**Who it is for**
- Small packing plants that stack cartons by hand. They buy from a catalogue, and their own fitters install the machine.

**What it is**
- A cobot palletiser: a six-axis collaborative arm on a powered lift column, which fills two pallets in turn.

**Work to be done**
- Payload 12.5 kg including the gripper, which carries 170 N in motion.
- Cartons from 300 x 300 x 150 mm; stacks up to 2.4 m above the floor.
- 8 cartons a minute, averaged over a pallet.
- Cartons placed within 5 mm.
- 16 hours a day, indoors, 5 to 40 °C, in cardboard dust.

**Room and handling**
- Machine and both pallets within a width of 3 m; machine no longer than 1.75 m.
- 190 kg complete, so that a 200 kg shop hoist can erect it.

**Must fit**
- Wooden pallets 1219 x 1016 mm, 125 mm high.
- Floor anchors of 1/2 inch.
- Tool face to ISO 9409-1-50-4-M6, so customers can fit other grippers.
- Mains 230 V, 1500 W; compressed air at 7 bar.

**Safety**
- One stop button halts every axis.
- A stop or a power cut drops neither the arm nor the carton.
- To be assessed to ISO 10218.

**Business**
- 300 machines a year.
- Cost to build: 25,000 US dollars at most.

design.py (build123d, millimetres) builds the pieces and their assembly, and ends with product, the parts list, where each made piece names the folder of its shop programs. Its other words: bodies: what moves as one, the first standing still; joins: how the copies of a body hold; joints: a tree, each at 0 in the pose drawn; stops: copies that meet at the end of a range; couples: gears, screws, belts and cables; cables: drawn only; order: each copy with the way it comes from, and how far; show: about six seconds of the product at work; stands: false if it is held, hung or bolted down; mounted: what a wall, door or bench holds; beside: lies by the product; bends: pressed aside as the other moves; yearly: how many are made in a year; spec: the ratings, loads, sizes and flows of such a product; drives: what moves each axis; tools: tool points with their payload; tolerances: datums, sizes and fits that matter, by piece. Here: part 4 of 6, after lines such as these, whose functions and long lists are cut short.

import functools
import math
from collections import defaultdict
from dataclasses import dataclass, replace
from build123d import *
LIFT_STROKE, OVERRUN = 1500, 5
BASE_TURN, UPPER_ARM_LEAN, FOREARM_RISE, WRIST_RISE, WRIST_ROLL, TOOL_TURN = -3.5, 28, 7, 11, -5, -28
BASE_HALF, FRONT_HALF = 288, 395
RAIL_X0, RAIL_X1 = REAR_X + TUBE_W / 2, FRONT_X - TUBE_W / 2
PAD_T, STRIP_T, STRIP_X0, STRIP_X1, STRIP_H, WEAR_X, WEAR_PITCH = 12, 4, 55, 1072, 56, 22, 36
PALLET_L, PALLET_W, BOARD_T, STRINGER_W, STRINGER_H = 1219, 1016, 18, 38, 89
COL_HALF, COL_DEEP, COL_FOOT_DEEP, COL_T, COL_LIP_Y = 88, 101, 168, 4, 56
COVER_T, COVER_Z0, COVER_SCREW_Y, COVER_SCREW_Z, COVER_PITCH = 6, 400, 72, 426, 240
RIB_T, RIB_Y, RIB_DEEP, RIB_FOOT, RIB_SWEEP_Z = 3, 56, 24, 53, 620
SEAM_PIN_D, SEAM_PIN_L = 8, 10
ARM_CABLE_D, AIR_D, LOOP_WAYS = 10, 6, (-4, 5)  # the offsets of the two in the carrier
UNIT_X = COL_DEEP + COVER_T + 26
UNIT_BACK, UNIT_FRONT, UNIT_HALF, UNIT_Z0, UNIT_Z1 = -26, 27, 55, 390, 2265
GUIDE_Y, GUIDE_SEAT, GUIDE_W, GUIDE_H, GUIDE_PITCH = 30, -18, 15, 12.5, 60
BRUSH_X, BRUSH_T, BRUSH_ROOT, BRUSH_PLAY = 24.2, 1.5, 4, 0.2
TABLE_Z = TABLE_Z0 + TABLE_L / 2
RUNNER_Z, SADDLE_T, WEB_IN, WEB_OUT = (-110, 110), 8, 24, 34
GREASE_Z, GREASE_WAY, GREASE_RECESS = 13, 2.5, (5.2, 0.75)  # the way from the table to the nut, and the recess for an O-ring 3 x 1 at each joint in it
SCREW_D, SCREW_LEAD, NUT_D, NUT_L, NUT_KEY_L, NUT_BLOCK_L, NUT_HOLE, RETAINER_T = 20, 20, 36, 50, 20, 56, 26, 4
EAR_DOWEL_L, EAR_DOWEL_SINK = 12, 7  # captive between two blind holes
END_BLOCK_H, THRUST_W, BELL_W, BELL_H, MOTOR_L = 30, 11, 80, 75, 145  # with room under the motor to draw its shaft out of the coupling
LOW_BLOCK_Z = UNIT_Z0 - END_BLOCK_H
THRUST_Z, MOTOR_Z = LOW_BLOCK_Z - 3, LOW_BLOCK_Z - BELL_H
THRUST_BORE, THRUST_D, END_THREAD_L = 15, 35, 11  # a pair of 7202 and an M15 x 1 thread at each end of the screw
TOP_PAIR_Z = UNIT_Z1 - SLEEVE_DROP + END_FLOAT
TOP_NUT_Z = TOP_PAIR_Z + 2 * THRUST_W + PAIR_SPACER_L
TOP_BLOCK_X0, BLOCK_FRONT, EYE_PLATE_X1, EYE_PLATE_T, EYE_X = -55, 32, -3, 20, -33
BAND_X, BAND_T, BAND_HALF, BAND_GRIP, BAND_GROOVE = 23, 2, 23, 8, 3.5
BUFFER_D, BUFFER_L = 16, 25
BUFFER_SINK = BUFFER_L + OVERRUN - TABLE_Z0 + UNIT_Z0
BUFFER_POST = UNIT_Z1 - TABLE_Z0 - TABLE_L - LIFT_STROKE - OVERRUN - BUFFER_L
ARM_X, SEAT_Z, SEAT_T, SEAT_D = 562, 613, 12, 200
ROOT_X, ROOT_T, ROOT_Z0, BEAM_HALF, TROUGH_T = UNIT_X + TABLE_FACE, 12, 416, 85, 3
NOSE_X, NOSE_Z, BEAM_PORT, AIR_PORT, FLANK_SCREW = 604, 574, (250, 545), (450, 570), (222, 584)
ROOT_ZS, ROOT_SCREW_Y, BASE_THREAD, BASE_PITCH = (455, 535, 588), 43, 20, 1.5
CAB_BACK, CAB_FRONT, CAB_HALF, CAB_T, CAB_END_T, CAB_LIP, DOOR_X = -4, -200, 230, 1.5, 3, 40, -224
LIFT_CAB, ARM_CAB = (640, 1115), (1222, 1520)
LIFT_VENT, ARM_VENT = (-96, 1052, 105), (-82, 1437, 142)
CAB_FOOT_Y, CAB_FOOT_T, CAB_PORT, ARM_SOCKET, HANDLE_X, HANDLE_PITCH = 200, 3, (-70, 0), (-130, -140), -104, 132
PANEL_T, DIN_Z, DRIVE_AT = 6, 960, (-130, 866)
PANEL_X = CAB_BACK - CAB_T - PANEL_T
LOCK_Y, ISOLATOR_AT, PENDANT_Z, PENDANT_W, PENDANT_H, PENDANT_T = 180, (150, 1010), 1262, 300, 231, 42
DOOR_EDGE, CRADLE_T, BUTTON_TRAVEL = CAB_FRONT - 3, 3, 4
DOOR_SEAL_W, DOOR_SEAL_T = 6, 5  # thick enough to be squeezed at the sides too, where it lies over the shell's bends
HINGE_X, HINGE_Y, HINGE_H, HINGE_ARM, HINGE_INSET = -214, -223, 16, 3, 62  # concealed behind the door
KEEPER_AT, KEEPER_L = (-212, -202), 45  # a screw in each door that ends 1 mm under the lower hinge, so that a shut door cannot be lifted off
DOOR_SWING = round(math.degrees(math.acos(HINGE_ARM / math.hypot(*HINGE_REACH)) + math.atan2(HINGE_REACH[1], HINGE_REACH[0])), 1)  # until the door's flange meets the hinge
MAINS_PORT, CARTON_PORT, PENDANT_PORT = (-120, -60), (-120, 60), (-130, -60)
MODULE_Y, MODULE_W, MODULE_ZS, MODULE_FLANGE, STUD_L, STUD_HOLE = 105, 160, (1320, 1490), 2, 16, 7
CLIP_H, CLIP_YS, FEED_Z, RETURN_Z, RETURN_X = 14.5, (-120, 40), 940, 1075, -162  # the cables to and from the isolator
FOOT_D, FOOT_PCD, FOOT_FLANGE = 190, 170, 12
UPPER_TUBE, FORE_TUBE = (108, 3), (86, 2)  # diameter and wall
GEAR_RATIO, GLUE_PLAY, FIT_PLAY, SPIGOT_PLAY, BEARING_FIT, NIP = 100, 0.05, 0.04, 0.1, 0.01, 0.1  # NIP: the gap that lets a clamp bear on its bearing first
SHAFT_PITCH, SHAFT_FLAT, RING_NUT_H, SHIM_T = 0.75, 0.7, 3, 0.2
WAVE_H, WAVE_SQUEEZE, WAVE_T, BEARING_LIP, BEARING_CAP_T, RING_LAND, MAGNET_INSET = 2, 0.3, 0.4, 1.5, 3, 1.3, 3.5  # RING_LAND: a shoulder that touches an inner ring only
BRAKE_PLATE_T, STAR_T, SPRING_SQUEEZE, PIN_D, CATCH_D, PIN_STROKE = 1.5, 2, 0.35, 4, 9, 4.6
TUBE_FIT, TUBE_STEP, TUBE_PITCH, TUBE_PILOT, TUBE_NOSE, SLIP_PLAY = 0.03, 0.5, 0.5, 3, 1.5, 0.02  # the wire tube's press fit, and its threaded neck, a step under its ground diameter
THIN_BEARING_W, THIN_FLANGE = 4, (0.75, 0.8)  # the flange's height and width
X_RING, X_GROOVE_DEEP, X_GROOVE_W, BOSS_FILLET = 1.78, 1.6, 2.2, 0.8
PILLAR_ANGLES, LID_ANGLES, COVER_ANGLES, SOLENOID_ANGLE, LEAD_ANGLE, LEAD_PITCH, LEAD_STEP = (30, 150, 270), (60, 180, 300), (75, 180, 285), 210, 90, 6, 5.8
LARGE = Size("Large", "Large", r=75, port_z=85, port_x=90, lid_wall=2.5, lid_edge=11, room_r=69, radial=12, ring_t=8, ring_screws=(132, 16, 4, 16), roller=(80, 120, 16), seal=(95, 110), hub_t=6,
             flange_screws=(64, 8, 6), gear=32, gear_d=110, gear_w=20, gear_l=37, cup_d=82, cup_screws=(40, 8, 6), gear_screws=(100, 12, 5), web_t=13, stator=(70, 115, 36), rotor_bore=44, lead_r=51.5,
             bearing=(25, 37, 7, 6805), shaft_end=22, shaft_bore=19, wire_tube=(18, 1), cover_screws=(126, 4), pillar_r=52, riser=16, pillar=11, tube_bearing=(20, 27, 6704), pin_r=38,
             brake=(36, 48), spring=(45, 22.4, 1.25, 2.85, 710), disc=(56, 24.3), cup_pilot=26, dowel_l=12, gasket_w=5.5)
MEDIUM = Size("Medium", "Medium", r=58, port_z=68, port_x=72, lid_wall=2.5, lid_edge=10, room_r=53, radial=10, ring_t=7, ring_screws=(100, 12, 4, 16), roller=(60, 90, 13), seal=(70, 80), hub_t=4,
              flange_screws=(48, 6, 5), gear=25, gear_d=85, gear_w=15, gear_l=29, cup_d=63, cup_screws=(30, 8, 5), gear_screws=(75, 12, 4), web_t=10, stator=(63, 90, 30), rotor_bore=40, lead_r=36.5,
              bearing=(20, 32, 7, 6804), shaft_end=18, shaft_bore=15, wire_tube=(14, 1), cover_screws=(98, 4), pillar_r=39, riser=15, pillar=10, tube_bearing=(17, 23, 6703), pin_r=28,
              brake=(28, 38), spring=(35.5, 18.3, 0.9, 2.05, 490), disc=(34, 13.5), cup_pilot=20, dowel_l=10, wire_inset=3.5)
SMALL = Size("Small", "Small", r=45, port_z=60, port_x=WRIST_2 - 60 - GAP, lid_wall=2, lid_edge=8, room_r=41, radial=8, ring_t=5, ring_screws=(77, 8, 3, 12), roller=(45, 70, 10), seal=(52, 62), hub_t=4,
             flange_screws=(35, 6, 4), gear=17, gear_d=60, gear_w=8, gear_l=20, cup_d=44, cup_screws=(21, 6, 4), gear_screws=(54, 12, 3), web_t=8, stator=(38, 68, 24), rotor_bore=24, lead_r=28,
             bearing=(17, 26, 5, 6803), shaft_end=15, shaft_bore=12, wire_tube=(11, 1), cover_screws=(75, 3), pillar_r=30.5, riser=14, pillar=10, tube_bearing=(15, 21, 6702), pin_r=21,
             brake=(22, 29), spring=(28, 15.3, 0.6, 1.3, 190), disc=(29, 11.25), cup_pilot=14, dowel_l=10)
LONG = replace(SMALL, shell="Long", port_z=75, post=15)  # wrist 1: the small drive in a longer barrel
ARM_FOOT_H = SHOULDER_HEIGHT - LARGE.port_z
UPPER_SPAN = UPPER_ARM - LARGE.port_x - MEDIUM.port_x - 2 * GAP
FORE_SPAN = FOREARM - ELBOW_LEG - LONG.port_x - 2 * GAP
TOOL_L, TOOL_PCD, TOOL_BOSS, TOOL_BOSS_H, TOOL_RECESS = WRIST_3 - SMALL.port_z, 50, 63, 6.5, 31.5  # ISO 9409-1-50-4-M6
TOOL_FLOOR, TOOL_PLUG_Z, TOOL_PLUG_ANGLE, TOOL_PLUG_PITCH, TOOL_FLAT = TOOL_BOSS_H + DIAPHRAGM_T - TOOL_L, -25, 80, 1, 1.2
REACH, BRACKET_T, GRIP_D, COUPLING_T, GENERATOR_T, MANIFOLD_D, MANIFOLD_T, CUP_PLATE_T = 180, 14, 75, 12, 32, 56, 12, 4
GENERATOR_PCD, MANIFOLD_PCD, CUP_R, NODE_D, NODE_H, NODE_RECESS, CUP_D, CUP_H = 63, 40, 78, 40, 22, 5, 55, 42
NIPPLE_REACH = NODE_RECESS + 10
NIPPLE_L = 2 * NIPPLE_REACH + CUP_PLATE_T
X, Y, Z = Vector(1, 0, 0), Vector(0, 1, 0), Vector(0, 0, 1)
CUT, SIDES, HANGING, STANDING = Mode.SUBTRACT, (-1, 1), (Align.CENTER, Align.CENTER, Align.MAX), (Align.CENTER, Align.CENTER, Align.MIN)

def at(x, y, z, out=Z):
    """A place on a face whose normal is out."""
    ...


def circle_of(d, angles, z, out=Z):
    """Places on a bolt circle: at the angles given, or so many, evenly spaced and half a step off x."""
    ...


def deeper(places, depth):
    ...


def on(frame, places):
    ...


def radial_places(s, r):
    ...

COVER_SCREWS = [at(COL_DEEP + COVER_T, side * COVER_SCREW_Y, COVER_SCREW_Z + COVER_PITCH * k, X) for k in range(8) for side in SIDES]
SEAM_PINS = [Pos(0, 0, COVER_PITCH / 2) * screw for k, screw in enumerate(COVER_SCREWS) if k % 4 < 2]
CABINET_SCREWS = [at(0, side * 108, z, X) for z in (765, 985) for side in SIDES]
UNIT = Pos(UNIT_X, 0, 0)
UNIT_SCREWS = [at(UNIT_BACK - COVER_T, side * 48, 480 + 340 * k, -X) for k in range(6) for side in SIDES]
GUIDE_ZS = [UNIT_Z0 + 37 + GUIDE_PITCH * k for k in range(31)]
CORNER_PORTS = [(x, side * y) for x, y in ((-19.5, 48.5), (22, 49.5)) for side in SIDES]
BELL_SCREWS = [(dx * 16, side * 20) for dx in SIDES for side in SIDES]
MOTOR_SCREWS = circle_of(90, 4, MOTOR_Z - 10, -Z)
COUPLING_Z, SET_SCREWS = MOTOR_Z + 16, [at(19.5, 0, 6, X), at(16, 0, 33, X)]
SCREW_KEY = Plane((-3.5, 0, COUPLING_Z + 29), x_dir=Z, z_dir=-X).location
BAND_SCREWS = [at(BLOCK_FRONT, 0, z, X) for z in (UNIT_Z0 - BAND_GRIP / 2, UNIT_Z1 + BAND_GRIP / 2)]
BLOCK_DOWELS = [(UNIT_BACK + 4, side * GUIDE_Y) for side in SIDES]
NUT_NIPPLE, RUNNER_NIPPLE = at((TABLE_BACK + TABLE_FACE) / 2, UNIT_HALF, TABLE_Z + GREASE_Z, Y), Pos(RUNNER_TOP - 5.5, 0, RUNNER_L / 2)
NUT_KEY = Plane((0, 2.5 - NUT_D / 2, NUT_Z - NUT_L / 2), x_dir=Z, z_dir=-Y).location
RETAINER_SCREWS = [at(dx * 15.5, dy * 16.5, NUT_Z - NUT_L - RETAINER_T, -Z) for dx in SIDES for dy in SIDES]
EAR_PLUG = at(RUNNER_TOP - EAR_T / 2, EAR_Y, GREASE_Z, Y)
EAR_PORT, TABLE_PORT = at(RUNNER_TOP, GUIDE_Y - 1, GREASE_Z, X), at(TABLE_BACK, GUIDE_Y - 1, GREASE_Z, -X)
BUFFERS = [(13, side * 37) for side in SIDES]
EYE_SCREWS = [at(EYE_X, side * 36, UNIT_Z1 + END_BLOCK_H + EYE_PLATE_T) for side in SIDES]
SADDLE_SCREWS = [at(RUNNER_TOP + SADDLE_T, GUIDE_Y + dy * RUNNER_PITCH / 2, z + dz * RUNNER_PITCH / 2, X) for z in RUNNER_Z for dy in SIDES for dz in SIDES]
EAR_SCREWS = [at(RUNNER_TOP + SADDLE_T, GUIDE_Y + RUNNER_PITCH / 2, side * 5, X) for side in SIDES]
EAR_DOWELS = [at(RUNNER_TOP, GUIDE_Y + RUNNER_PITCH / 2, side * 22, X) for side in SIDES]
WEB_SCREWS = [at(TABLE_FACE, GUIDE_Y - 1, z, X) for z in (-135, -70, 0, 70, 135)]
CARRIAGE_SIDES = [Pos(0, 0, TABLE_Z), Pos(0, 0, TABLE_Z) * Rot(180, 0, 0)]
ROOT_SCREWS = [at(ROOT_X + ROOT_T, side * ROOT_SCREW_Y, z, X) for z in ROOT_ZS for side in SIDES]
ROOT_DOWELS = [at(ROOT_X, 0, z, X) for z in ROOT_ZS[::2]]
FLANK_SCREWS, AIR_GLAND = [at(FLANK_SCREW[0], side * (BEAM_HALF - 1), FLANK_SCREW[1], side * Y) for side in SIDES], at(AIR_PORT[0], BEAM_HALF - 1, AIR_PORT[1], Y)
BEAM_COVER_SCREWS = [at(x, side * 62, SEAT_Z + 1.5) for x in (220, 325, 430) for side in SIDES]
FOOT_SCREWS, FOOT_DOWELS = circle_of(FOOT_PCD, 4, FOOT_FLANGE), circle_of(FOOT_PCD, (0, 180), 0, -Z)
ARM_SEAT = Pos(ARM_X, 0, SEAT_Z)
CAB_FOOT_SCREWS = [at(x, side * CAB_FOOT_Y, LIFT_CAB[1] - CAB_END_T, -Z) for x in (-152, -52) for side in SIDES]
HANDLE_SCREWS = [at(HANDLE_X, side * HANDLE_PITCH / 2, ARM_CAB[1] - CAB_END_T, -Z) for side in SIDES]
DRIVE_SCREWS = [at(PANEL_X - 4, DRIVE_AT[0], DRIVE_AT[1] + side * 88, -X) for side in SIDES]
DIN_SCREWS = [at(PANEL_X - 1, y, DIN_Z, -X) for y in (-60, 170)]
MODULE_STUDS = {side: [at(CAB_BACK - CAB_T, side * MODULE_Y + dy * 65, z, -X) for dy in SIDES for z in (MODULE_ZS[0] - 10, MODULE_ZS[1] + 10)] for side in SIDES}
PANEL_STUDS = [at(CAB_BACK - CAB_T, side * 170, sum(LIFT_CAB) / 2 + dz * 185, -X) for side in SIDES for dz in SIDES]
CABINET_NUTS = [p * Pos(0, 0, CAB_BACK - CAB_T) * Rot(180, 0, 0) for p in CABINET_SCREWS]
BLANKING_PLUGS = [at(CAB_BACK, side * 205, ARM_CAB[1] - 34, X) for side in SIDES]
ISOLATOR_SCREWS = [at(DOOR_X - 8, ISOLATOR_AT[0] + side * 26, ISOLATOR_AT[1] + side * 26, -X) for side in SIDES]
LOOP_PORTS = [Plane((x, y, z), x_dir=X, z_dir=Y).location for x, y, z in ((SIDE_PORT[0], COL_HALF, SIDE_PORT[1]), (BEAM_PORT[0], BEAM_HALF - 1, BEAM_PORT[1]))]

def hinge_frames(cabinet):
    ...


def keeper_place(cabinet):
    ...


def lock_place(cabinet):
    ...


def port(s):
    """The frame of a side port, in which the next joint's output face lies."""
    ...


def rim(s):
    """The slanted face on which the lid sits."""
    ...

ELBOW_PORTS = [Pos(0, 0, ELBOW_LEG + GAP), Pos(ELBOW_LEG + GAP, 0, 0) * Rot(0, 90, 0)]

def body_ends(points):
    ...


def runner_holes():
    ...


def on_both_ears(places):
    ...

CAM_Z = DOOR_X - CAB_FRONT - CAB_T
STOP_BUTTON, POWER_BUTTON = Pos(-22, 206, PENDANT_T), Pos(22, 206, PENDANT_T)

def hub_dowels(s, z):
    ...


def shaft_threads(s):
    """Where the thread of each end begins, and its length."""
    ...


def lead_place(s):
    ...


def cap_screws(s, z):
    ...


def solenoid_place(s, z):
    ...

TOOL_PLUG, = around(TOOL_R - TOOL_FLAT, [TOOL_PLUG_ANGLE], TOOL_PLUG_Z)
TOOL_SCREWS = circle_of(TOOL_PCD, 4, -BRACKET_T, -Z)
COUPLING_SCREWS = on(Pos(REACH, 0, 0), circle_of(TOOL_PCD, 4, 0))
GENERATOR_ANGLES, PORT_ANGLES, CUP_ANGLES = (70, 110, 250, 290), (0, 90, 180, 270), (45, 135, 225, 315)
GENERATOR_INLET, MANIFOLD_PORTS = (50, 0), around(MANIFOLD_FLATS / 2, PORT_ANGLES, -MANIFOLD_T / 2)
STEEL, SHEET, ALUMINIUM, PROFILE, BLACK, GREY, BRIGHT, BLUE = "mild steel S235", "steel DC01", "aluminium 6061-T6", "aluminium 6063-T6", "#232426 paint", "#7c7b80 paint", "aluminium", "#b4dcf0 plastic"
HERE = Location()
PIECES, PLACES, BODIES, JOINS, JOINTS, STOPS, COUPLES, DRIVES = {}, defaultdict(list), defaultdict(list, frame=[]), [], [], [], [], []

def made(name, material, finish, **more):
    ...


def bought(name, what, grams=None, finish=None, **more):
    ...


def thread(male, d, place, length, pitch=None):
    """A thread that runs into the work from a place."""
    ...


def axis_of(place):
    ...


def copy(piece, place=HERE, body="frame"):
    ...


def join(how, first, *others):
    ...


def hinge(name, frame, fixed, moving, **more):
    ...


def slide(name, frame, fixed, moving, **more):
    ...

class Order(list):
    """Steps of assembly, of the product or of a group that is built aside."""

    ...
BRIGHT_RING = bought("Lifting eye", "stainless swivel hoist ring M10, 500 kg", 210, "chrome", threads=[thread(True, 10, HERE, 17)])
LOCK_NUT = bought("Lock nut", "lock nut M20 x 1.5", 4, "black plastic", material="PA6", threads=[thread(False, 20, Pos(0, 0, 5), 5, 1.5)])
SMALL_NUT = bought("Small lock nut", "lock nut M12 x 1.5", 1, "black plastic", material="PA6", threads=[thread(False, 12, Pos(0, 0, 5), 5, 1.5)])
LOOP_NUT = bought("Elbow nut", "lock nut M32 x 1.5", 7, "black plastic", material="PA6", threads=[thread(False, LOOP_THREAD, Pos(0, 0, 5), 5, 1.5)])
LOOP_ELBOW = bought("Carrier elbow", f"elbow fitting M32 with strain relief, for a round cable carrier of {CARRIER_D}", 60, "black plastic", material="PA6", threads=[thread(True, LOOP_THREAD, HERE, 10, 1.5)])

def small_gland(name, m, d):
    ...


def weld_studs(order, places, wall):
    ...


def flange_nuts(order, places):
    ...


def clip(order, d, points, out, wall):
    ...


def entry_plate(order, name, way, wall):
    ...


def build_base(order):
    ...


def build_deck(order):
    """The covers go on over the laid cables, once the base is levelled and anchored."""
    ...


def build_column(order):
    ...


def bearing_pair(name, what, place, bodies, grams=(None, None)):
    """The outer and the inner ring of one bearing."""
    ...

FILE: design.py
def build_lift(order):
    unit, saddle, low, high = Order(), Order("carriage"), Order(), Order()
    length, guide, drive, motor = UNIT_Z1 - UNIT_Z0 + 60, "profile rail guide size 15", f"ball screw {SCREW_D} x {SCREW_LEAD}", "servo motor 1 kW, 3.2 N m, 230 V, with keyed shaft, 24 V brake of 7 N m and absolute encoder"
    matched = "sealed angular contact ball bearing 7202-2RS, 15 x 35 x 11, matched for light preload"
    body = unit.put(made("Linear body", PROFILE, BRIGHT), UNIT)
    unit.each(bought("Dowel 4x16", "ISO2338 4x16"), on(UNIT, deeper(body_ends(BLOCK_DOWELS), 8)), press=[body])
    unit.each(bought("Guide rail", guide, 2340, "steel"), [UNIT * Pos(0, side * GUIDE_Y, 0) for side in SIDES], length)
    unit.screws("Cap", 4, 14, [UNIT * at(GUIDE_SEAT + GUIDE_H - 4.5, side * GUIDE_Y, z, X) for side in SIDES for z in GUIDE_ZS])

    middle, o_ring = UNIT * CARRIAGE_SIDES[0], bought("Grease seal", "ORING 3x1")
    nut_seats = [Pos(0, 0, THRUST_Z), at(0, 0, TOP_NUT_Z, -Z)]
    screw = copy(bought("Ball screw", drive, 4400, "steel", threads=[thread(True, THRUST_BORE, p, END_THREAD_L, 1) for p in nut_seats]), UNIT, "lift screw")
    saddle.step([screw, copy(bought("Ball nut", drive, 260, "steel"), middle, "carriage")])
    saddle.each(bought("Nut key", f"parallel key DIN 6885 4 x 4 x {NUT_KEY_L}", 2.4, "steel"), [middle * NUT_KEY])
    nut_block = saddle.put(made("Nut block", ALUMINIUM, BRIGHT), middle, Z, length)
    saddle.put(made("Nut retainer", "stainless steel 304", "steel"), middle, -Z, 260)
    saddle.screws("Cap", 4, 12, on(middle, RETAINER_SCREWS))
    saddle.screws("Set", 4, 6, [middle * EAR_PLUG])
    saddle.each(bought("Ear dowel", f"ISO2338 4x{EAR_DOWEL_L}"), on(middle, on_both_ears(deeper(EAR_DOWELS, EAR_DOWEL_SINK))), press=[nut_block])
    saddle.each(o_ring, on(middle, deeper([EAR_PORT], GREASE_RECESS[1] / 2)))
    runner = bought("Runner block", guide, 150, "steel", threads=[thread(False, 4, p, 7) for p in runner_holes()] + [thread(False, 4, RUNNER_NIPPLE, 6)])
    nipple = bought("Runner nipple", "long angled grease nipple M4", 4, "zinc steel", threads=[thread(True, 4, HERE, 4)])
    for side in (UNIT * side for side in CARRIAGE_SIDES):
        saddle.put(made("Saddle bar", PROFILE, BRIGHT), side, X)
        saddle.screws("Button", 4, 16, on(side, EAR_SCREWS))
        for z in RUNNER_Z:
            place = side * Pos(0, GUIDE_Y, z) * Rot(0 if z > 0 else 180, 0, 0)
            saddle.put(runner, place, -X)
            saddle.each(nipple, [place * RUNNER_NIPPLE])
        saddle.screws("Button", 4, 14, on(side, SADDLE_SCREWS))
    brush = bought("Brush strip", "strip brush with nylon bristles, 19 high", 30, "black plastic", material="PA6", flexible=True)
    for turn in (0, 180):
        unit.put(brush, UNIT * Pos(BRUSH_X + BRUSH_T / 2, 0, 0) * Rot(0, 0, turn), Z, length, glue=[body])
    unit.group("carriage", saddle, Z, length + 60)
    # The upper bearings stand back to back, and the lock nut clamps them over their spacers
    for z in (TOP_PAIR_Z, TOP_NUT_Z - THRUST_W):
        races = bearing_pair("Top bearing", matched, UNIT * Pos(0, 0, z), ("frame", "lift screw"), (30, 15))
        unit.step(races, Z, 80)
        join("press", races[1], screw)
        if z == TOP_PAIR_Z:
            for name, link in (("Inner spacer", "lift screw"), ("Outer spacer", "frame")):
                unit.put(made(name, "steel C45", "blackened steel"), UNIT * Pos(0, 0, z + THRUST_W), Z, 80, link)
    screw_nut = bought("Screw nut", "self-locking bearing nut M15 x 1", 14, "blackened steel", threads=[thread(False, THRUST_BORE, HERE, 8, 1)])
    unit.put(screw_nut, UNIT * nut_seats[1], Z, 30, "lift screw")

    # The thrust bearings stand back to back too: the lock nut clamps their inner rings, and the coupling housing their outer rings
    end = low.put(made("Lower block", ALUMINIUM, BRIGHT), UNIT)
    for k in (1, 0):
        races = bearing_pair("Thrust bearing", matched, UNIT * Pos(0, 0, THRUST_Z + k * THRUST_W), ("frame", "lift screw"), (30, 15))
        low.step(races, -Z, 40)
        join("press", races[0], end)
        join("press", races[1], screw)
    low.put(made("Coupling housing", ALUMINIUM, BRIGHT), UNIT, -Z, 20)
    low.screws("Cap", 5, 30, [UNIT * at(x, y, UNIT_Z0 - 10) for x, y in BELL_SCREWS])
    buffer = bought("Buffer", f"polyurethane buffer {BUFFER_D} x {BUFFER_L}, 95 Shore A, 400 N/mm, with M4 stud", 8, "black rubber", threads=[thread(True, 4, HERE, 8)])
    low.each(buffer, [UNIT * at(x, y, UNIT_Z0 - BUFFER_SINK) for x, y in BUFFERS])
    unit.group("lower end", low, -Z, 130)
    unit.screws("Cap", 5, 40, [UNIT * at(x, y, LOW_BLOCK_Z, -Z) for x, y in CORNER_PORTS])
    unit.put(screw_nut, UNIT * nut_seats[0], -Z, 80, "lift screw")
    unit.put(bought("Screw key", "parallel key DIN 6885 4 x 4 x 12", 1.4, "steel"), UNIT * SCREW_KEY, body="lift screw")
    unit.by_way_of(X * -6, Z * -70)
    threads = [thread(False, 5, p, 10) for p in SET_SCREWS]
    unit.put(bought("Bellows coupling", "bellows coupling 12 / 19, 10 N m, with keyways and set screws", 90, BRIGHT, threads=threads), UNIT * Pos(0, 0, COUPLING_Z), -Z, 70, "lift screw")
    shaft = copy(bought("Lift motor shaft", motor, 145, "steel"), UNIT, "lift screw")
    unit.step([copy(bought("Lift motor", motor, 3800, "#b9bbbd paint"), UNIT), shaft], -Z, 50)
    unit.screws("Cap", 6, 20, on(UNIT, MOTOR_SCREWS))
    unit.screws("Set", 5, 10, on(UNIT * Pos(0, 0, COUPLING_Z), SET_SCREWS), "lift screw", 45)
    unit.put(made("Cover strip", "aluminium 5052-H32", BLACK), UNIT)
    unit.by_way_of(Z * (BAND_GRIP + 1), X * 40)

    head = high.put(made("Upper block", ALUMINIUM, BRIGHT), UNIT)
    high.put(made("Bearing sleeve", "steel C45", "blackened steel"), UNIT * Pos(0, 0, UNIT_Z1), -Z, 40, glue=[head])
    post = bought("Buffer post", f"steel spacer M4 x {BUFFER_POST}, {BUFFER_D} across, male and female", 46, "zinc steel", threads=[thread(True, 4, HERE, 8), thread(False, 4, Pos(0, 0, BUFFER_POST), 9)])
    high.each(post, [UNIT * at(x, y, UNIT_Z1, -Z) for x, y in BUFFERS])
    high.each(buffer, [UNIT * at(x, y, UNIT_Z1 - BUFFER_POST, -Z) for x, y in BUFFERS])
    unit.group("upper end", high, Z, 80)
    unit.screws("Cap", 5, 30, [UNIT * at(x, y, UNIT_Z1 + END_BLOCK_H - 10) for x, y in CORNER_PORTS])
    unit.screws("Set", 4, 6, on(UNIT, deeper(BAND_SCREWS, BLOCK_FRONT - BAND_X - BAND_T - 6)), travel=12)
    unit.put(made("Eye plate", ALUMINIUM, BRIGHT), UNIT, Z)
    unit.screws("Sunk", 8, 35, on(UNIT, EYE_SCREWS))
    unit.put(BRIGHT_RING, UNIT * Pos(EYE_X, 0, UNIT_Z1 + END_BLOCK_H + EYE_PLATE_T) * Rot(0, 0, 10), Z, 30)
    slider = Order("carriage")
    table = slider.put(made("Table", ALUMINIUM, BRIGHT), UNIT)
    slider.each(bought("Nut nipple", "grease nipple DIN 71412 M6", 3, "zinc steel", threads=[thread(True, 6, HERE, 5)]), [UNIT * NUT_NIPPLE])
    slider.each(o_ring, on(middle, deeper([TABLE_PORT], GREASE_RECESS[1] / 2)))
    unit.group("table", slider, X, 60)
    unit.screws("Cap", 5, 20, [p for side in CARRIAGE_SIDES for p in on(UNIT * side, deeper(WEB_SCREWS, 8))], "carriage")
    unit.each(bought("Dowel 8x20", "ISO2338 8x20"), deeper(ROOT_DOWELS, 10), body="carriage", press=[table])
    back = Order()
    cover = back.put(made("Column cover", STEEL, BLACK))
    for side in SIDES:
        back.put(made("Cover rib", STEEL, BLACK), Pos(COL_DEEP + COVER_T, side * (RIB_Y + RIB_T / 2), 0), X, weld=[cover])
    unit.group("column cover", back, -X, 100)
    unit.screws("Cap", 6, 14, on(UNIT, UNIT_SCREWS))
    order.group("linear unit", unit, X, 160)
    order.each(bought("Seam pin", f"spring pin ISO 8752 {SEAM_PIN_D} x {SEAM_PIN_L}", 2.3, "blackened steel"), SEAM_PINS, press=[cover, "Column-1"])
    order.screws("Button", 6, 14, COVER_SCREWS)
    build_deck(order)

    beam = Order("carriage")
    root = beam.put(made("Root plate", STEEL, BLACK))
    right = beam.put(made("Right beam half", STEEL, BLACK), HERE, X, weld=[root])
    left = beam.put(made("Left beam half", STEEL, BLACK), HERE, Y, weld=[root, right])
    nose = beam.put(made("Nose plate", STEEL, BLACK), HERE, X, weld=[right, left])
    seat = beam.put(made("Seat plate", STEEL, BLACK), HERE, Z, weld=[root, right, left, nose])
    beam.rivet_nuts(5, FLANK_SCREWS, lambda point: left if point.Y > 0 else right)
    beam.screws("Button", 5, 10, FLANK_SCREWS)
    beam.gland(LOOP_ELBOW, LOOP_PORTS[1], TROUGH_T, LOOP_NUT, Y * -60, Z * 120)
    beam.gland(small_gland("Air gland", 12, AIR_D), AIR_GLAND, TROUGH_T, SMALL_NUT, Y * -60, X * -60, Z * 120)
    beam.each("Dowel 8x20", on(ARM_SEAT, circle_of(FOOT_PCD, (0, 180), -SEAT_T)), press=[seat])
    socket = "front-mounting socket M20 x 1.5 with moulded lead, 63 V 25 A, with earth and a data pair"  # its lead is threaded from above, so nothing is plugged inside the beam
    beam.each(bought("Base connector", socket, 40, "chrome", threads=[thread(True, BASE_THREAD, HERE, SEAT_T, BASE_PITCH)]), [ARM_SEAT])
    order.group("cantilever", beam, X, 40)
    order.screws("Cap", 8, 25, ROOT_SCREWS, "carriage", NOSE_X - ROOT_X + 30)
    order.put(made("Beam cover", SHEET, BLACK), HERE, Z, body="carriage")
    order.screws("Button", 5, 10, BEAM_COVER_SCREWS, "carriage")


def start_cabinet(name, cabinet, finish):
    box = Order()
    shell = box.put(made(f"{name} cabinet shell", SHEET, finish))
    floor = box.put(made(f"{name} cabinet floor", STEEL, finish), HERE, -Z, weld=[shell])
    box.put(made(f"{name} cabinet roof", STEEL, finish), HERE, Z, weld=[shell])
    for frame in hinge_frames(cabinet):
        box.put(bought("Hinge pin", "concealed weld-on hinge, pin half", 36, "zinc steel", material=STEEL), frame, -X, 30, weld=[shell])
    return box, shell, floor


def vent_places(vent):
    return [Plane((vent[0], side * CAB_HALF, vent[1]), x_dir=-side * X, z_dir=side * Y).location for side in SIDES]


def grille(name, vent):
    return bought(name, f"snap-in filter grille {vent[2]} x {vent[2]}", vent[2], "black plastic", material="ABS")


def start_door(name, cabinet, finish):
    door = Order(f"{name.lower()} door")
    panel = door.put(made(f"{name} cabinet door", SHEET, finish))
    for frame in hinge_frames(cabinet):
        door.put(bought("Hinge socket", "concealed weld-on hinge, socket half", 14, "zinc steel", material=STEEL), frame, X, 30, weld=[panel])
    door.earth(door.body, panel)
    return door, panel


def hang_door(order, name, cabinet, door, panel):
    """A quarter turn of the key frees the door, which its cam holds against a rubber buffer."""
    place, lock, key = lock_place(cabinet), "quarter-turn cabinet lock for a double-bit key, with cam", f"{name.lower()} lock"
    housing = copy(bought("Lock housing", lock, 35, "chrome", threads=[thread(True, 20, HERE, 18, 1.5)]), place, door.body)
    spindle = copy(bought("Lock spindle", lock, 10, "chrome", threads=[thread(False, 4, at(0, 0, CAM_Z - 2.9, -Z), 8)]), place, key)
    door.rivet_nuts(5, [keeper_place(cabinet)], lambda point: panel)
    door.step([housing, spindle], -X, 40)
    door.put(LOCK_NUT, place * Pos(0, 0, -CAB_T) * Rot(180, 0, 0), X, 40)
    cam = door.put(bought("Lock cam", "cam 28 for a quarter-turn lock", 12, "zinc steel"), place, X, 10, key)
    door.screws("Button", 4, 6, [place * at(0, 0, CAM_Z - 3, -Z)], key)
    buffer, = door.each(bought("Door buffer", "self-adhesive rubber buffer 16 x 23", 4, "black rubber", material="rubber EPDM"), [at(DOOR_X + CAB_T, CAB_HALF - 16, place.position.Z - 30, X)], glue=[panel])
    order.put(bought(f"{name} door seal", f"self-adhesive EPDM foam strip {DOOR_SEAL_W} x {DOOR_SEAL_T}", 8, "black rubber", material="foam"), HERE, -X, 40, glue=[f"{name} cabinet shell-1"])
    order.group(door.body, door, -X, 80)
    order.by_way_of(Z * HINGE_H, Y * -20, X * -80)
    order.screws("Button", 5, KEEPER_L, [keeper_place(cabinet)], door.body)
    hinge(door.body, hinge_frames(cabinet)[0], "frame", door.body, range=[0, DOOR_SWING], after={key: 90}, holds_by=[cam, f"{name} cabinet shell-1"])
    hinge(key, place, door.body, key, range=[0, 90], holds_by=[housing, spindle])


RAIL_MODULES = [("Circuit breaker", "circuit breaker 230 V 10 A, two poles", 150, (36, 85, 72), 220, "white plastic"), ("Logic supply", "power supply 230 V to 24 V 5 A, 120 W", 105, (40, 125, 115), 600, BRIGHT),
                ("Safety relay", "safety relay 24 V, two channels", 68, (23, 100, 115), 200, "yellow plastic"), ("Lift controller", "PLC 24 V with Ethernet, 8 inputs, 6 outputs", 4, (90, 100, 78), 380, "grey plastic"),
                ("Earth terminal", "earth terminal block for the top-hat rail, four ways of 4 mm2", -54, (20, 70, 50), 60, "#9ac436 plastic")]


def build_cabinets(order):
    grey = "#c4c6ca paint"
    box, shell, floor = start_cabinet("Lift", LIFT_CAB, BLACK)
    box.each(bought("Cabinet nut", "weld nut DIN 929 M6", 3, BLACK, material=STEEL, threads=[thread(False, 6, Pos(0, 0, 5), 5)]), CABINET_NUTS, weld=[shell])
    weld_studs(box, PANEL_STUDS, shell)
    box.earth("mains", floor)
    box.earth("lift cabinet", floor)
    box.each(grille("Lift cabinet grille", LIFT_VENT), vent_places(LIFT_VENT), snap=[shell])
    entry_plate(box, "Floor entry plate", -Z, floor)
    entry_plate(box, "Roof entry plate", Z, "Lift cabinet roof-1")
    box.gland(small_gland("Mains gland", 20, 9), at(*MAINS_PORT, LIFT_CAB[0], -Z), CAB_END_T, LOCK_NUT, Z * 30, X * -140)
    box.gland(small_gland("Sensor gland", 12, 3.5), at(*CARTON_PORT, LIFT_CAB[0], -Z), CAB_END_T, SMALL_NUT, Z * 30, X * -140)
    box.put(made("Mounting panel", ALUMINIUM, BRIGHT), HERE, -X, 220)
    flange_nuts(box, deeper(PANEL_STUDS, -PANEL_T))
    clip(box, 7, [(RETURN_X, y, LIFT_CAB[1] - CAB_END_T) for y in CLIP_YS], -Z, "Lift cabinet roof-1")
    order.group("lift cabinet", box, -X, 40)
    order.screws("Button", 6, 12, CABINET_SCREWS)

    box, shell, floor = start_cabinet("Arm", ARM_CAB, grey)
    feet = [box.put(made("Cabinet foot", STEEL, grey), Pos(0, side * CAB_FOOT_Y, 0), -Z, weld=[floor]) for side in SIDES]
    weld_studs(box, MODULE_STUDS[-1] + MODULE_STUDS[1], shell)
    box.earth("arm cabinet", floor)
    box.rivet_nuts(6, deeper(CAB_FOOT_SCREWS, CAB_END_T), lambda point: feet[point.Y > 0])
    outlet, inlet = vent_places(ARM_VENT)
    box.each(grille("Arm cabinet grille", ARM_VENT), [outlet], snap=[shell])
    fan = f"snap-in filter fan 24 V 3 W, {ARM_VENT[2]} x {ARM_VENT[2]}"
    parts = [copy(bought("Fan grille", fan, ARM_VENT[2], "black plastic", material="ABS"), inlet), copy(bought("Cabinet fan", fan, 110, "black plastic"), inlet)]
    box.step(parts, Y, 40)
    join("snap", parts[0], shell)
    box.each(bought("Blanking plug", "snap-in blanking plug for a 20 mm hole", 2, "chrome", material="ABS"), BLANKING_PLUGS, snap=[shell])
    entry_plate(box, "Arm entry plate", -Z, floor)
    box.gland(small_gland("Pendant gland", 20, 7), at(*PENDANT_PORT, ARM_CAB[0], -Z), CAB_END_T, LOCK_NUT, Z * 30, X * -140)
    box.put(bought("Handle", "bridge handle 132, M6", 90, "black plastic", threads=[thread(False, 6, at(0, side * HANDLE_PITCH / 2, 0, -Z), 12) for side in SIDES]), Pos(HANDLE_X, 0, ARM_CAB[1]), Z)
    box.screws("Button", 6, 12, HANDLE_SCREWS)
    box.put(bought("Arm socket", "angled power and data socket, 48 V 25 A, M20 stem, with its plug", 160, "chrome", threads=[thread(True, 20, at(0, 0, 0, -Z), 12, 1.5)]), Pos(*ARM_SOCKET, ARM_CAB[0]) * Rot(0, 0, 50), -Z, 30)
    box.put(LOCK_NUT, Pos(*ARM_SOCKET, ARM_CAB[0] + CAB_END_T), Z, 20)
    order.group("arm cabinet", box, -X, 60)
    for side in SIDES:
        order.screws("Button", 6, 12, [p for p in CAB_FOOT_SCREWS if p.position.Y * side > 0])
        order.by_way_of(Z * -15, Y * -side * 60, X * -220)
    units = (("Arm supply", "fused power supply 230 V to 48 V 21 A, 1000 W, with fan", 2000), ("Arm controller", "robot control unit with safety inputs, contactors and brake resistor, 48 V 60 W", 1600))
    for side, (name, what, grams) in zip(SIDES, units):
        order.put(bought(name, what, grams, BRIGHT), HERE, -X, 230)
        flange_nuts(order, deeper(MODULE_STUDS[side], -MODULE_FLANGE))

    order.put(bought("Servo drive", "servo amplifier 230 V 1 kW, 18 A peak, with brake resistor, safe torque off and brake output", 1500, "black plastic"), HERE, -X, 220)
    rail = order.put(bought("Top-hat rail", "top-hat rail 35 x 7.5 x 250", 80, "zinc steel"), HERE, -X, 220)
    order.screws("Button", 4, 8, DRIVE_SCREWS)
    order.screws("Button", 4, 6, DIN_SCREWS)
    for name, what, y, _, grams, finish in RAIL_MODULES:
        order.put(bought(name, what, grams, finish, material="PC"), Pos(PANEL_X, y, DIN_Z), -X, 220, snap=[rail])

    door, panel = start_door("Arm", ARM_CAB, grey)
    cradle = door.put(made("Pendant cradle", STEEL, grey), HERE, -X, weld=[panel])
    hang_door(order, "Arm", ARM_CAB, door, panel)
    frame, pendant = Plane((DOOR_X - CRADLE_T - 0.5, 0, PENDANT_Z), x_dir=-Y, z_dir=-X).location, "teach pendant 24 V with 12 inch touch screen and two-channel stop button"
    parts = [copy(bought("Pendant", pendant, 1400, BLUE), frame, door.body), copy(bought("Stop button", pendant, 50, "red plastic"), frame * STOP_BUTTON, "stop button")]
    order.step([*parts, copy(bought("Pendant screen", pendant, 350, "black plastic"), frame, door.body)], Z, 50)
    join("rests", parts[0], cradle)
    slide("stop button", frame * STOP_BUTTON, door.body, "stop button", range=[-BUTTON_TRAVEL, 0], holds_by=parts)

    (door, panel), switch, place = start_door("Lift", LIFT_CAB, BLACK), "rotary isolator 230 V 20 A, two poles", at(DOOR_X - 8, *ISOLATOR_AT, -X)
    parts = [copy(bought("Isolator", switch, 130, "yellow plastic"), HERE, door.body), copy(bought("Isolator knob", switch, 25, "red plastic"), place, "isolator")]
    door.step(parts, -X, 70)
    door.screws("Button", 3, 14, ISOLATOR_SCREWS)
    door.each(bought("Nut M3", "ISO4032 M3", finish="zinc steel"), [p * Rot(180, 0, 0) for p in deeper(ISOLATOR_SCREWS, 8 + CAB_T)], 10)
    for d, z in ((9, FEED_Z), (7, RETURN_Z)):
        clip(door, d, [(DOOR_X + CAB_T, y, z) for y in CLIP_YS], X, panel)
    hang_door(order, "Lift", LIFT_CAB, door, panel)
    hinge("isolator", place, door.body, "isolator", range=[0, 90], holds_by=parts)


# Each joint's frame, and the frame of the port or socket that its output plugs into
FOOT_SOCKET = ARM_SEAT * Pos(0, 0, ARM_FOOT_H)
J1 = FOOT_SOCKET * Rot(0, 0, BASE_TURN - 90)
J2 = J1 * port(LARGE) * Rot(0, 0, 180 + UPPER_ARM_LEAN)
UPPER = J2 * port(LARGE)

J3 = UPPER * Pos(0, 0, UPPER_SPAN) * Rot(180, 0, 0) * port(MEDIUM).inverse()
J3_OUT = J3 * Rot(0, 0, 90 - UPPER_ARM_LEAN + FOREARM_RISE)
ELBOW = J3_OUT * ELBOW_PORTS[0].inverse()
FORE = ELBOW * ELBOW_PORTS[1]
J4 = FORE * Pos(0, 0, FORE_SPAN) * Rot(0, 180, 0) * port(LONG).inverse()
J4_OUT = J4 * Rot(0, 0, 180 + FOREARM_RISE - WRIST_RISE)
J5 = J4_OUT * port(SMALL).inverse()
J5_OUT = J5 * Rot(0, 0, 90 + WRIST_ROLL)
J6 = J5_OUT * port(SMALL).inverse()
J6_OUT = J6 * Rot(0, 0, 180 + TOOL_TURN)
TOOL = J6_OUT * Pos(0, 0, -TOOL_L)
GENERATOR = TOOL * Pos(REACH, 0, -BRACKET_T - COUPLING_T) * Rot(0, 0, 90)
MANIFOLD = GENERATOR * Pos(0, 0, -GENERATOR_T)
NODES = [MANIFOLD * Rot(0, 0, a) * Pos(CUP_R, 0, -MANIFOLD_T) for a in CUP_ANGLES]
NODE_FITTINGS = [node * Pos(0, 0, NODE_H) * Rot(0, 0, 75) for node in NODES]
CUP_FACE = MANIFOLD * Pos(0, 0, -MANIFOLD_T - CUP_PLATE_T - NODE_H - CUP_H)
MANIFOLD_FITTINGS = on(MANIFOLD, MANIFOLD_PORTS)
INLET_FITTING = GENERATOR * Pos(*GENERATOR_INLET, -2) * Rot(0, 0, 80)

# Name, size, frame, output frame, the housing's link, the output's link, range, speed
AXES = [("base", LARGE, J1, FOOT_SOCKET, "shoulder link", "carriage", (-360, 360), 120), ("shoulder", LARGE, J2, J1 * port(LARGE), "upper arm", "shoulder link", (-360, 360), 120),
        ("elbow", MEDIUM, J3, J3_OUT, "upper arm", "forearm", None, 180), ("wrist 1", LONG, J4, J4_OUT, "forearm", "wrist link 1", (-360, 360), 180),
        ("wrist 2", SMALL, J5, J5_OUT, "wrist link 1", "wrist link 2", (-360, 360), 180), ("wrist 3", SMALL, J6, J6_OUT, "wrist link 2", "tool", (-360, 360), 180)]
ELBOW_BEND = 90 + UPPER_ARM_LEAN - FOREARM_RISE
ELBOW_RANGE = (ELBOW_BEND - 160, ELBOW_BEND + 160)
# Rated: the gear's limit for the mean torque. Peak: the controller's cap, under the gear's 433, 204 and 70.
# With the load on the cups, shoulder, elbow and wrist 1 hold 295, 168 and 55 N m in their worst poses; they come back empty, so the mean stays under the rating.
TORQUE = {"Large": (281, 330), "Medium": (140, 190), "Small": (51, 56)}
# Wound so that 48 V reaches 2000 rpm in the large joints and 3000 in the others; the cap takes 18, 15 and 5 A.
MOTOR = {"Large": "3.9 N m at 16 A, 12 N m peak", "Medium": "1.9 N m at 11.5 A, 5 N m peak", "Small": "0.9 N m at 5.5 A, 2.4 N m peak"}
GRAMS = {"Large": (1020, 260, 640, 130, 170, 430, 270), "Medium": (440, 215, 280, 60, 85, 170, 110), "Small": (270, 60, 80, 25, 40, 85, 55)}
BEARING_GRAMS, DISC_GRAMS, SPRING_GRAMS = {"Large": (15, 7), "Medium": (12, 6), "Small": (5, 3)}, {"Large": 34, "Medium": 11, "Small": 8}, {"Large": 11.5, "Medium": 5, "Small": 2}
LENGTHS = {"Large": (30, 16, 30, 12, 12), "Medium": (25, 16, 25, 12, 12), "Small": (14, 12, 20, 10, 10)}
WAVE_FORCE, THIN_BEARING_GRAMS = {"Large": 90, "Medium": 90, "Small": 70}, {"Large": (4, 2), "Medium": (3, 1.5), "Small": (2.5, 1.2)}


def build_joint(name, s, frame, out, link, output, limits, speed):
    module, rotor, cup, ring_set, flange_set, encoder_set, carrier_set = (Order(body) for body in (link, f"{name} rotor", output, link, output, output, link))
    n, up, down, far = s.name, axis_of(frame), -axis_of(frame), s.top + 10
    stator_g, rotor_g, spline_g, cup_g, generator_g, outer_g, inner_g = GRAMS[n]
    gear_l, cup_l, flange_l, cover_l, cap_l = LENGTHS[n]
    motor, gear = f"frameless brushless motor {s.stator[1]} x {s.stator[2]}, 48 V, {MOTOR[n]}", f"strain wave gear size {s.gear}, {GEAR_RATIO}:1"

    housing = module.put(made(f"{s.shell} housing", "aluminium A356", GREY), frame)
    stator = module.put(bought(f"{n} stator", motor, stator_g, "copper"), frame, up, far, glue=[housing])
    spring = f"wave spring for a bearing of {s.bearing[1]}, {WAVE_FORCE[n]} N at a height of {WAVE_H}"
    module.put(bought(f"{n} preload washer", spring, round(s.bearing[1] / 50, 1), "blackened steel", material="spring steel", flexible=True), frame, up, far)
    shaft = rotor.put(made(f"{n} rotor shaft", "steel C45", "blackened steel", threads=[thread(True, s.shaft_end, *end, SHAFT_PITCH) for end in shaft_threads(s)]), frame)
    rotor.put(bought(f"{n} X-ring", f"X-ring {s.wire_tube[0]} x {X_RING} for a turning shaft", 0.3, "black rubber", material="rubber FKM"), frame, press=[shaft])
    rotor[-1]["in_place"] = "opened"
    magnets = rotor.put(bought(f"{n} rotor", motor, rotor_g, "steel"), frame, up, glue=[shaft])
    rotor.put(made(f"{n} bearing cap", "stainless steel 304", "steel"), frame, up, 40, link)
    for z, way in ((s.front_z, down), (s.rear_z, up)):
        races = bearing_pair(f"{n} rotor bearing", "sealed ball bearing %d x %d x %d, %d-2RS" % s.bearing, frame * Pos(0, 0, z), (link, rotor.body), BEARING_GRAMS[n])
        rotor.step(races, way, 40)
        join("press", races[1], shaft)
    cover = rotor.put(made(f"{n} motor cover", ALUMINIUM, BRIGHT), frame, up, 40, link)
    rotor.screws("Sunk", 3, cap_l, on(frame, cap_screws(s, s.cover_top)), link)
    module.group(f"{name} rotor set", rotor, up, far)
    module.screws("Cap", s.cover_screws[1], cover_l, on(frame, circle_of(s.cover_screws[0], COVER_ANGLES, s.cover_top)))
    module.put(bought("Phase plug", "three-pole board plug with 2 mm pins, 20 A", 3, "black plastic", material="PA6"), frame * lead_place(s), up, 70, glue=[cover])

    generator = module.put(bought(f"{n} wave generator", gear, generator_g, "steel"), frame, down, 80, rotor.body)
    nut = bought(f"{n} gear nut", f"ring nut M{s.shaft_end} x {SHAFT_PITCH}, with pre-applied thread lock", s.shaft_end // 4, "blackened steel",
                 threads=[thread(False, s.shaft_end, Pos(0, 0, RING_NUT_H), RING_NUT_H, SHAFT_PITCH)])
    module.put(nut, frame * Pos(0, 0, s.generator_z - RING_NUT_H), down, 80, rotor.body)
    module.put(bought(f"{n} circular spline", gear, spline_g, "steel"), frame, down, 80)
    module.screws("Cap", s.gear_screws[2], gear_l, on(frame, circle_of(*s.gear_screws[:2], s.gear_z, -Z)))
    hub = cup.put(made(f"{n} output hub", "aluminium 7075-T6", BRIGHT), out)
    cup.step(bearing_pair(f"{n} output bearing", "sealed crossed roller bearing %d x %d x %d" % s.roller, out, (link, output), (outer_g, inner_g)), down, 30)
    cup.each(bought(f"Dowel {s.flange_screws[2]}x{s.dowel_l}", f"ISO2338 {s.flange_screws[2]}x{s.dowel_l}"), on(out, hub_dowels(s, s.hub_z + s.dowel_l / 2)), press=[hub])
    cup.put(bought(f"{n} friction shim", f"diamond-coated friction shim for a gear of size {s.gear}", 1, "steel"), out, up)
    flexspline = cup.put(bought(f"{n} flexspline", gear, cup_g, "steel"), out, up)
    cup.screws("Cap", s.cup_screws[2], cup_l, on(out, circle_of(*s.cup_screws[:2], s.cup_z + 4)))
    neck_thread = (s.neck_d, Pos(0, 0, s.carrier_z - TUBE_NOSE), s.carrier_z - TUBE_NOSE - s.thread_z, TUBE_PITCH)
    cup.put(made(f"{n} wire tube", "stainless steel 304", "steel", threads=[thread(True, *neck_thread)]), out, up, press=[hub])
    module.group(f"{name} output set", cup, down, far)
    clamp = ring_set.put(made(f"{n} bearing ring", ALUMINIUM, BRIGHT), frame)
    ring_set.put(bought(f"{n} shaft seal", f"rotary shaft seal {s.seal[0]} x {s.seal[1]} x {s.ring_t}", s.seal[1] // 12, "black rubber", material="rubber NBR"), frame, down, 20, press=[clamp])
    module.group(f"{name} seal set", ring_set, down, 20)
    module.screws("Sunk", *s.ring_screws[2:], on(frame, circle_of(*s.ring_screws[:2], 0, -Z)))
    flange = flange_set.put(made(f"{n} output flange", "aluminium 7075-T6", BRIGHT), out)
    flange_set.put(bought(f"{n} cable bush", f"nylon cable bush for a hole of {s.wire_tube[0]}", 0.6, "white plastic", material="PA6"), out * at(0, 0, -4, -Z), down, 25, glue=[flange])
    flange_set.put(made(f"{n} glide ring", "PTFE", "white plastic"), out, up, 20)
    module.group(f"{name} flange set", flange_set, down, 25)
    module.screws("Cap", s.flange_screws[2], flange_l, on(out, circle_of(*s.flange_screws[:2], -4, -Z)), output)

    module.put(made(f"{n} bearing spacer", "stainless steel 304", "steel"), frame, up, 60, rotor.body)
    plate = made(f"{n} brake plate", "spring steel", "steel")
    module.put(plate, frame * Pos(0, 0, s.plate_z), up, 60, rotor.body)
    module.put(made(f"{n} brake centre", "acetal (POM)", "white plastic"), frame, up, 60, rotor.body)
    star = module.put(made(f"{n} brake star", "phosphor bronze", "bronze"), frame, up, 60, f"{name} brake star")
    upper = module.put(plate, frame * Pos(0, 0, s.star_z + STAR_T), up, 60, rotor.body)
    module.put(bought(f"{n} disc spring", "disc spring %g x %g x %g, %g high, %g N as fitted" % s.spring, SPRING_GRAMS[n], "blackened steel", material="spring steel", flexible=True), frame, up, 60, rotor.body)
    module.put(nut, frame * Pos(0, 0, s.clutch_z), up, 60, rotor.body)
    disc = f"multi-pole magnetic encoder disc {s.disc[0]} with two nonius tracks"
    module.put(bought(f"{n} motor encoder", f"{disc}, on a steel hub of bore {s.pilot_d}", DISC_GRAMS[n], "blackened steel"), frame, up, 60, rotor.body, glue=[shaft])

    def pillars(length, z, angles=PILLAR_ANGLES):
        piece = bought(f"Pillar M3x{length}", f"hexagon spacer M3 x {length}, male and female", round(0.15 * length + 0.2, 1), "brass", threads=[thread(True, 3, HERE, 6), thread(False, 3, Pos(0, 0, length), 6)])
        module.each(piece, on(frame, circle_of(2 * s.pillar_r, angles, z)), 50)

    pillars(s.riser, s.cover_top)
    module.put(made(f"{n} drive board", "FR4", "green"), frame * Pos(0, 0, s.board_z), up, 50)
    pillars(s.pillar, s.board_top)
    sleeve = encoder_set.put(made(f"{n} encoder hub", "aluminium 7075-T6", BRIGHT, threads=[thread(False, *neck_thread)]), frame)
    encoder_set.put(bought(f"{n} output encoder", f"{disc}, of bore {s.tube_bearing[0]}", DISC_GRAMS[n] - 2, "blackened steel"), frame, down, 20, glue=[sleeve])
    module.group(f"{name} encoder set", encoder_set, up, 50)
    carrier = carrier_set.put(made(f"{n} carrier plate", "aluminium 5052-H32", BRIGHT), frame)
    what = "sealed flanged ball bearing %d x %d x 4, F%d-2RS" % s.tube_bearing
    races = bearing_pair(f"{n} tube bearing", what, frame * Pos(0, 0, s.carrier_z - THIN_FLANGE[1]), (link, output), THIN_BEARING_GRAMS[n])
    carrier_set.step(races, down, 20)
    join("press", races[0], carrier)
    what = f"pull solenoid 48 V 2 W, 11 x {s.riser + s.pillar - 7}, with spring-loaded catch pin"
    catch = [copy(bought(f"{n} brake solenoid", what, round(0.6 * (s.riser + s.pillar) - 5), "steel", threads=[thread(True, 4, at(0, 0, 0, -Z), 4)]), frame * solenoid_place(s, s.carrier_z), link),
             copy(bought(f"{n} brake pin", what, 4, "steel"), frame * solenoid_place(s, s.cover_top), f"{name} brake pin")]
    carrier_set.step(catch, down, 20)
    module.group(f"{name} brake set", carrier_set, up, 50)
    module.screws("Button", 3, 8, on(frame, circle_of(2 * s.pillar_r, PILLAR_ANGLES, s.carrier_top)))
    if s.post:
        pillars(s.post, s.carrier_top, LID_ANGLES)
    module.put(made(f"{n} lid gasket", "foam", "#b4dcf0 foam"), frame * rim(s).location, up, 60, glue=[housing])

    outward = name not in ("base", "shoulder")
    hinge(name, frame, *((link, output) if outward else (output, link)), range=list(limits or ELBOW_RANGE))
    hinge(rotor.body, frame, link, rotor.body)
    hinge(f"{name} brake slip", frame * Pos(0, 0, s.star_z + 1), rotor.body, f"{name} brake star", holds_by=[upper, star])
    slide(f"{name} brake pin", frame * solenoid_place(s, s.cover_top), link, f"{name} brake pin", range=[-PIN_STROKE, 0], holds_by=catch)
    COUPLES.append({"follows": rotor.body, "drive": name, "ratio": -GEAR_RATIO if outward else GEAR_RATIO, "between": [generator, flexspline], "unit": True})
    DRIVES.append({"joint": name, "by": [stator, magnets], "rated": TORQUE[n][0], "peak": TORQUE[n][1], "speed": speed, "brake": True})
    return module, housing


def close_seam(order, s, frame, body, collar, **ring):
    """Radial screws through a collar into a spigot, and the flat ring stretched over their heads."""
    order.screws("Sunk", 4, 12, on(frame, radial_places(s, s.collar_r - 0.1)), body, 44)
    order.put(made(**dict(name=f"{s.name} flat ring", material="rubber NBR", finish="black rubber") | ring), frame, body=body, press=[collar])
    order[-1]["in_place"] = "opened"


def tube_holders(frame, tube, *heights):
    """Places on the side of an arm tube that looks toward y"""
    along = axis_of(frame)
    out = (Y - along * along.dot(Y)).normalized()
    return [Plane(frame.position + along * z + out * tube[0] / 2, x_dir=along.cross(out), z_dir=out).location for z in heights]


UPPER_HOLDERS, FORE_HOLDERS = tube_holders(UPPER, UPPER_TUBE, 170, 340), tube_holders(FORE, FORE_TUBE, 110, 330)


def weld_tube(name, frame, span, body, first, last):
    link = Order(body)
    tube = link.put(made(name, ALUMINIUM, BRIGHT), frame)
    link.put(made(first, ALUMINIUM, BRIGHT), frame, -axis_of(frame), 30, weld=[tube])
    link.put(made(last, ALUMINIUM, BRIGHT), frame * Pos(0, 0, span) * Rot(180, 0, 0), axis_of(frame), 30, weld=[tube])
    return link


def build_arm(order):
    foot = order.put(made("Arm foot", ALUMINIUM, BRIGHT), ARM_SEAT, Z, 30, "carriage")
    order.screws("Cap", 8, 25, on(ARM_SEAT, FOOT_SCREWS), "carriage")
    (base, h1), (shoulder, h2), (elbow, h3), (wrist_1, h4), (wrist_2, h5), (wrist_3, h6) = (build_joint(*axis) for axis in AXES)
    order.group("base joint", base, Z, 30)
    close_seam(order, LARGE, FOOT_SOCKET, "carriage", foot)
    order.group("shoulder joint", shoulder, axis_of(J2), 30)
    close_seam(order, LARGE, J1 * port(LARGE), "shoulder link", h1)
    order.group("upper arm tube", weld_tube("Upper tube", UPPER, UPPER_SPAN, "upper arm", "Shoulder tube end", "Elbow tube end"), axis_of(UPPER), 30)
    close_seam(order, LARGE, UPPER, "upper arm", h2)
    order.group("elbow joint", elbow, axis_of(UPPER), 30)
    close_seam(order, MEDIUM, J3 * port(MEDIUM), "upper arm", h3)
    bend = order.put(made("Elbow", "aluminium A356", GREY), ELBOW, -axis_of(J3), 30, "forearm")
    close_seam(order, MEDIUM, J3_OUT, "forearm", bend)
    order.group("forearm tube", weld_tube("Forearm tube", FORE, FORE_SPAN, "forearm", "Forearm tube end", "Wrist tube end"), axis_of(FORE), 30)
    close_seam(order, MEDIUM, FORE, "forearm", bend)
    order.group("wrist 1 joint", wrist_1, axis_of(FORE), 30)
    close_seam(order, LONG, J4 * port(LONG), "forearm", h4)
    order.group("wrist 2 joint", wrist_2, -axis_of(J4), 30)
    close_seam(order, SMALL, J4_OUT, "wrist link 1", h5)
    order.group("wrist 3 joint", wrist_3, -axis_of(J5), 30)
    close_seam(order, SMALL, J5_OUT, "wrist link 2", h6)
    tool = Order("tool")
    flange = tool.put(made("Tool flange", "aluminium 7075-T6", BRIGHT), J6_OUT)
    sensor = "six-axis silicon strain gauge set, 500 N and 50 N m, with tool board: RS-485, 48 to 24 V converter, two outputs and an analogue input"
    tool.put(bought("Force sensor", sensor, 25, "green"), J6_OUT, axis_of(J6), glue=[flange])
    tool.each(bought("Tool socket", "eight-pin panel socket M8 x 1, 24 V 1.5 A", 6, "chrome", threads=[thread(True, 8, HERE, 8, TOOL_PLUG_PITCH)]), [J6_OUT * TOOL_PLUG])
    tool.put(bought("Dowel 6x12", "ISO2338 6x12"), TOOL * at(0, TOOL_PCD / 2, -6), -axis_of(J6), 20, press=[flange])
    order.group("tool flange", tool, -axis_of(J6), 30)
    close_seam(order, SMALL, J6_OUT, "tool", flange, name="Tool flat ring", finish="#c4c6ca rubber", folder="small_flat_ring")
    for _, s, frame, _, link, *_ in AXES:  # the lids go on once the leads are laid from board to board
        order.put(made(f"{s.name} lid", "PC-ABS", BLUE), frame * Pos(0, 0, s.post), axis_of(frame), 60, link)
        order.screws("Button", 3, 8, on(frame, circle_of(2 * s.pillar_r, LID_ANGLES, s.top - 3)), link, 40)
    for name, tube, places, body in (("Upper", UPPER_TUBE, UPPER_HOLDERS, "upper arm"), ("Forearm", FORE_TUBE, FORE_HOLDERS, "forearm")):
        order.each(bought(f"{name} tube holder", f"self-adhesive hose holder for a tube of {tube[0]}", 3, "black plastic", material="PA6"), places, 20, body, glue=[f"{name} tube-1"])


def build_gripper(order):
    """Four cups at -50 kPa hold 360 N, three times a carton of 11.5 kg. Without current the generator goes on sucking, and without air its non-return valve shuts the cups."""
    hand, cups, black = Order("tool"), Order("tool"), "black anodised"
    down = -axis_of(TOOL)
    hand.put(made("Reach bracket", ALUMINIUM, black), TOOL)
    hand.put(made("Tool coupling", ALUMINIUM, black), GENERATOR * Pos(0, 0, COUPLING_T), down, 20)
    hand.screws("Cap", 6, 16, on(TOOL, deeper(COUPLING_SCREWS, 7)))
    threads = [thread(False, 5, p, 12) for p in circle_of(MANIFOLD_PCD, CUP_ANGLES, -GENERATOR_T, -Z)] + [thread(False, 5, at(*GENERATOR_INLET, -2), 6)]
    ejector = "multi-stage vacuum ejector, 7 bar, 55 l/min, with normally open 24 V supply valve, normally closed release valve, non-return valve and vacuum sensor"
    hand.put(bought("Vacuum generator", ejector, 230, "black plastic", threads=threads), GENERATOR, down, 20)
    hand.screws("Cap", 5, 30, on(GENERATOR, circle_of(GENERATOR_PCD, GENERATOR_ANGLES, 12 - GENERATOR_T, -Z)))
    hand.each(bought("Inlet elbow", "push-in elbow M5 with sealing ring, for 6 mm tube", 3, "black plastic", threads=[thread(True, 5, HERE, 5)]), [INLET_FITTING])
    manifold = Order("tool")
    manifold.put(made("Manifold", ALUMINIUM, black), MANIFOLD)
    manifold.put(bought("Manifold seal", "ORING 12x1.5"), MANIFOLD * Pos(0, 0, -0.575), -down, 10)
    manifold.each(bought("Manifold fitting", "push-in fitting M5 with sealing ring, for 6 mm tube", 3, "black plastic", threads=[thread(True, 5, HERE, 5)]), MANIFOLD_FITTINGS)
    hand.group("manifold", manifold, down, 20)
    cups.put(made("Cup plate", ALUMINIUM, black), MANIFOLD * Pos(0, 0, -MANIFOLD_T))
    node, nipple = made("Air node", ALUMINIUM, black), bought("Node nipple", f"hollow aluminium nipple M10 x {NIPPLE_L}, coated with sealant", 4, BRIGHT, threads=[thread(True, 10, Pos(0, 0, NIPPLE_REACH), NIPPLE_L)])
    cups.each(nipple, NODES)
    cups.each(node, NODES + [p * Pos(0, 0, -CUP_PLATE_T) * Rot(180, 0, 0) for p in NODES])
    cups.each(bought("Node elbow", "push-in elbow M10 with sealing ring, for 6 mm tube", 5, "black plastic", threads=[thread(True, 10, HERE, 5)]), NODE_FITTINGS)
    for place in (p * Pos(0, 0, -CUP_PLATE_T - NODE_H) for p in NODES):
        what = f"bellows suction cup {CUP_D} with M10 fitting and sealing ring"
        cups.step([copy(bought("Cup fitting", what, 8, "chrome", threads=[thread(True, 10, at(0, 0, 0, -Z), 7)]), place, "tool"), copy(bought("Suction cup", what, 12, "#eeeadc plastic", material="silicone"), place, "tool")], down, 20)
    hand.group("cup plate", cups, down, 60)
    hand.screws("Cap", 5, 25, on(MANIFOLD, circle_of(MANIFOLD_PCD, CUP_ANGLES, -MANIFOLD_T - CUP_PLATE_T, -Z)))
    order.group("gripper", hand, down, 20)
    order.screws("Cap", 6, 14, on(TOOL, deeper(TOOL_SCREWS, 7)), "tool", 170)


ORDER = Order()
slide("lift", Pos(UNIT_X, 0, TABLE_Z), "frame", "carriage", range=[-OVERRUN, LIFT_STROKE + OVERRUN])
STOPS += [{"joint": "lift", "at": -OVERRUN, "between": ["Saddle bar-1", "Buffer-2"]}, {"joint": "lift", "at": LIFT_STROKE + OVERRUN, "between": ["Saddle bar-1", "Buffer-4"]}]
hinge("lift screw", UNIT * Pos(0, 0, THRUST_Z), "frame", "lift screw")
COUPLES.append({"follows": "lift screw", "drive": "lift", "ratio": -360 / SCREW_LEAD, "between": ["Ball screw-1", "Ball nut-1"], "unit": True})
# The motor turns the screw directly; a preloaded pair of bearings at each end holds it square against whirling.
DRIVES.append({"joint": "lift", "by": ["Lift motor-1", "Lift motor shaft-1"], "rated": 900, "peak": 2700, "speed": 300, "brake": True})
for build in (build_base, build_column, build_lift, build_cabinets, build_arm, build_gripper):
    build(ORDER)
PALLET_X, PALLET_Y = RAIL_X1 - PAD_T - 4 - PALLET_L, BASE_HALF + PAD_T + 2
for side, y in zip(SIDES, (-PALLET_Y - PALLET_W, PALLET_Y)):
    ORDER.put(bought("Pallet", "wooden stringer pallet 48 x 40 inch", 19000, "pine", material="pine", prop=True), Pos(PALLET_X, y, 0), side * Y, 200)


# Supply rails and what they feed
#   230 V 10 A   mains, by the front tube, deck slot, column and a gland -> isolator on the door -> breaker -> servo drive, logic supply, arm supply
#   Earth        the mains cable's core ends on a stud of its own; from the lift cabinet's stud, wires go to its door, to column and base, and to the earth terminal,
#                and from there to the servo drive, the logic supply and the arm cabinet's stud, which has the arm supply and its door; motor and arm are earthed by their cables
#   24 V 5 A     logic supply -> PLC (four pallet sensors, the conveyor's carton sensor, two lamps), safety relay, servo drive's logic and brake output
#   Lift motor   servo drive, 18 A peak: one cable for phases and brake, one for the encoder, to the plugs behind the shroud
#   48 V 21 A    arm supply -> arm controller (24 V for pendant and fan) -> its contactors -> arm socket -> carrier -> base connector -> from joint to joint, with the RS-485 pair
#                One large joint takes 19 A at its cap and full speed, the elbow 17, a wrist 5; the controller slows a move in which they would take over 20 A together
#   Arm's leads  PTFE wires of 2.5 mm2, and of 1.5 mm2 behind wrist 1. Their ring lugs, M3 for 48 V and M4 for ground, and their data plugs pass the wire tubes one by one;
#                the lugs of both leads share a terminal of 50 A, so no board carries another joint's current
#   Each joint   its board drives the stator by the phase plug and the brake solenoid by a pair, and reads each encoder disc with a chip of its own
#   24 V 1.5 A   wrist 3's lead -> the force sensor's tool board, a node of the bus -> eight cores to the tool socket -> the generator's two valves and its vacuum sensor
#   Stop button  pendant -> arm controller, which stops the motors and cuts the 48 V -> safety harness -> safety relay -> the servo drive's safe torque off; all seven brakes drop.
#                The generator's supply valve is open without current, so the carton stays on the cups; only current in both valves lets it go
#   Air, 7 bar   one tube: front tube -> column -> carrier -> cantilever -> along the outside of the arm, with a slack loop at base, elbow and wrist -> generator; vacuum: manifold -> four nodes -> cups
#   Carrier      a round energy chain of 100 mm bend radius, in a trough beside the column, takes the arm's cable and the air tube through the lift's stroke
CABLES = []
THICK_WIRE, THIN_WIRE, DATA_PAIR, BEND = 2.6, 2.1, 1.8, 3.1
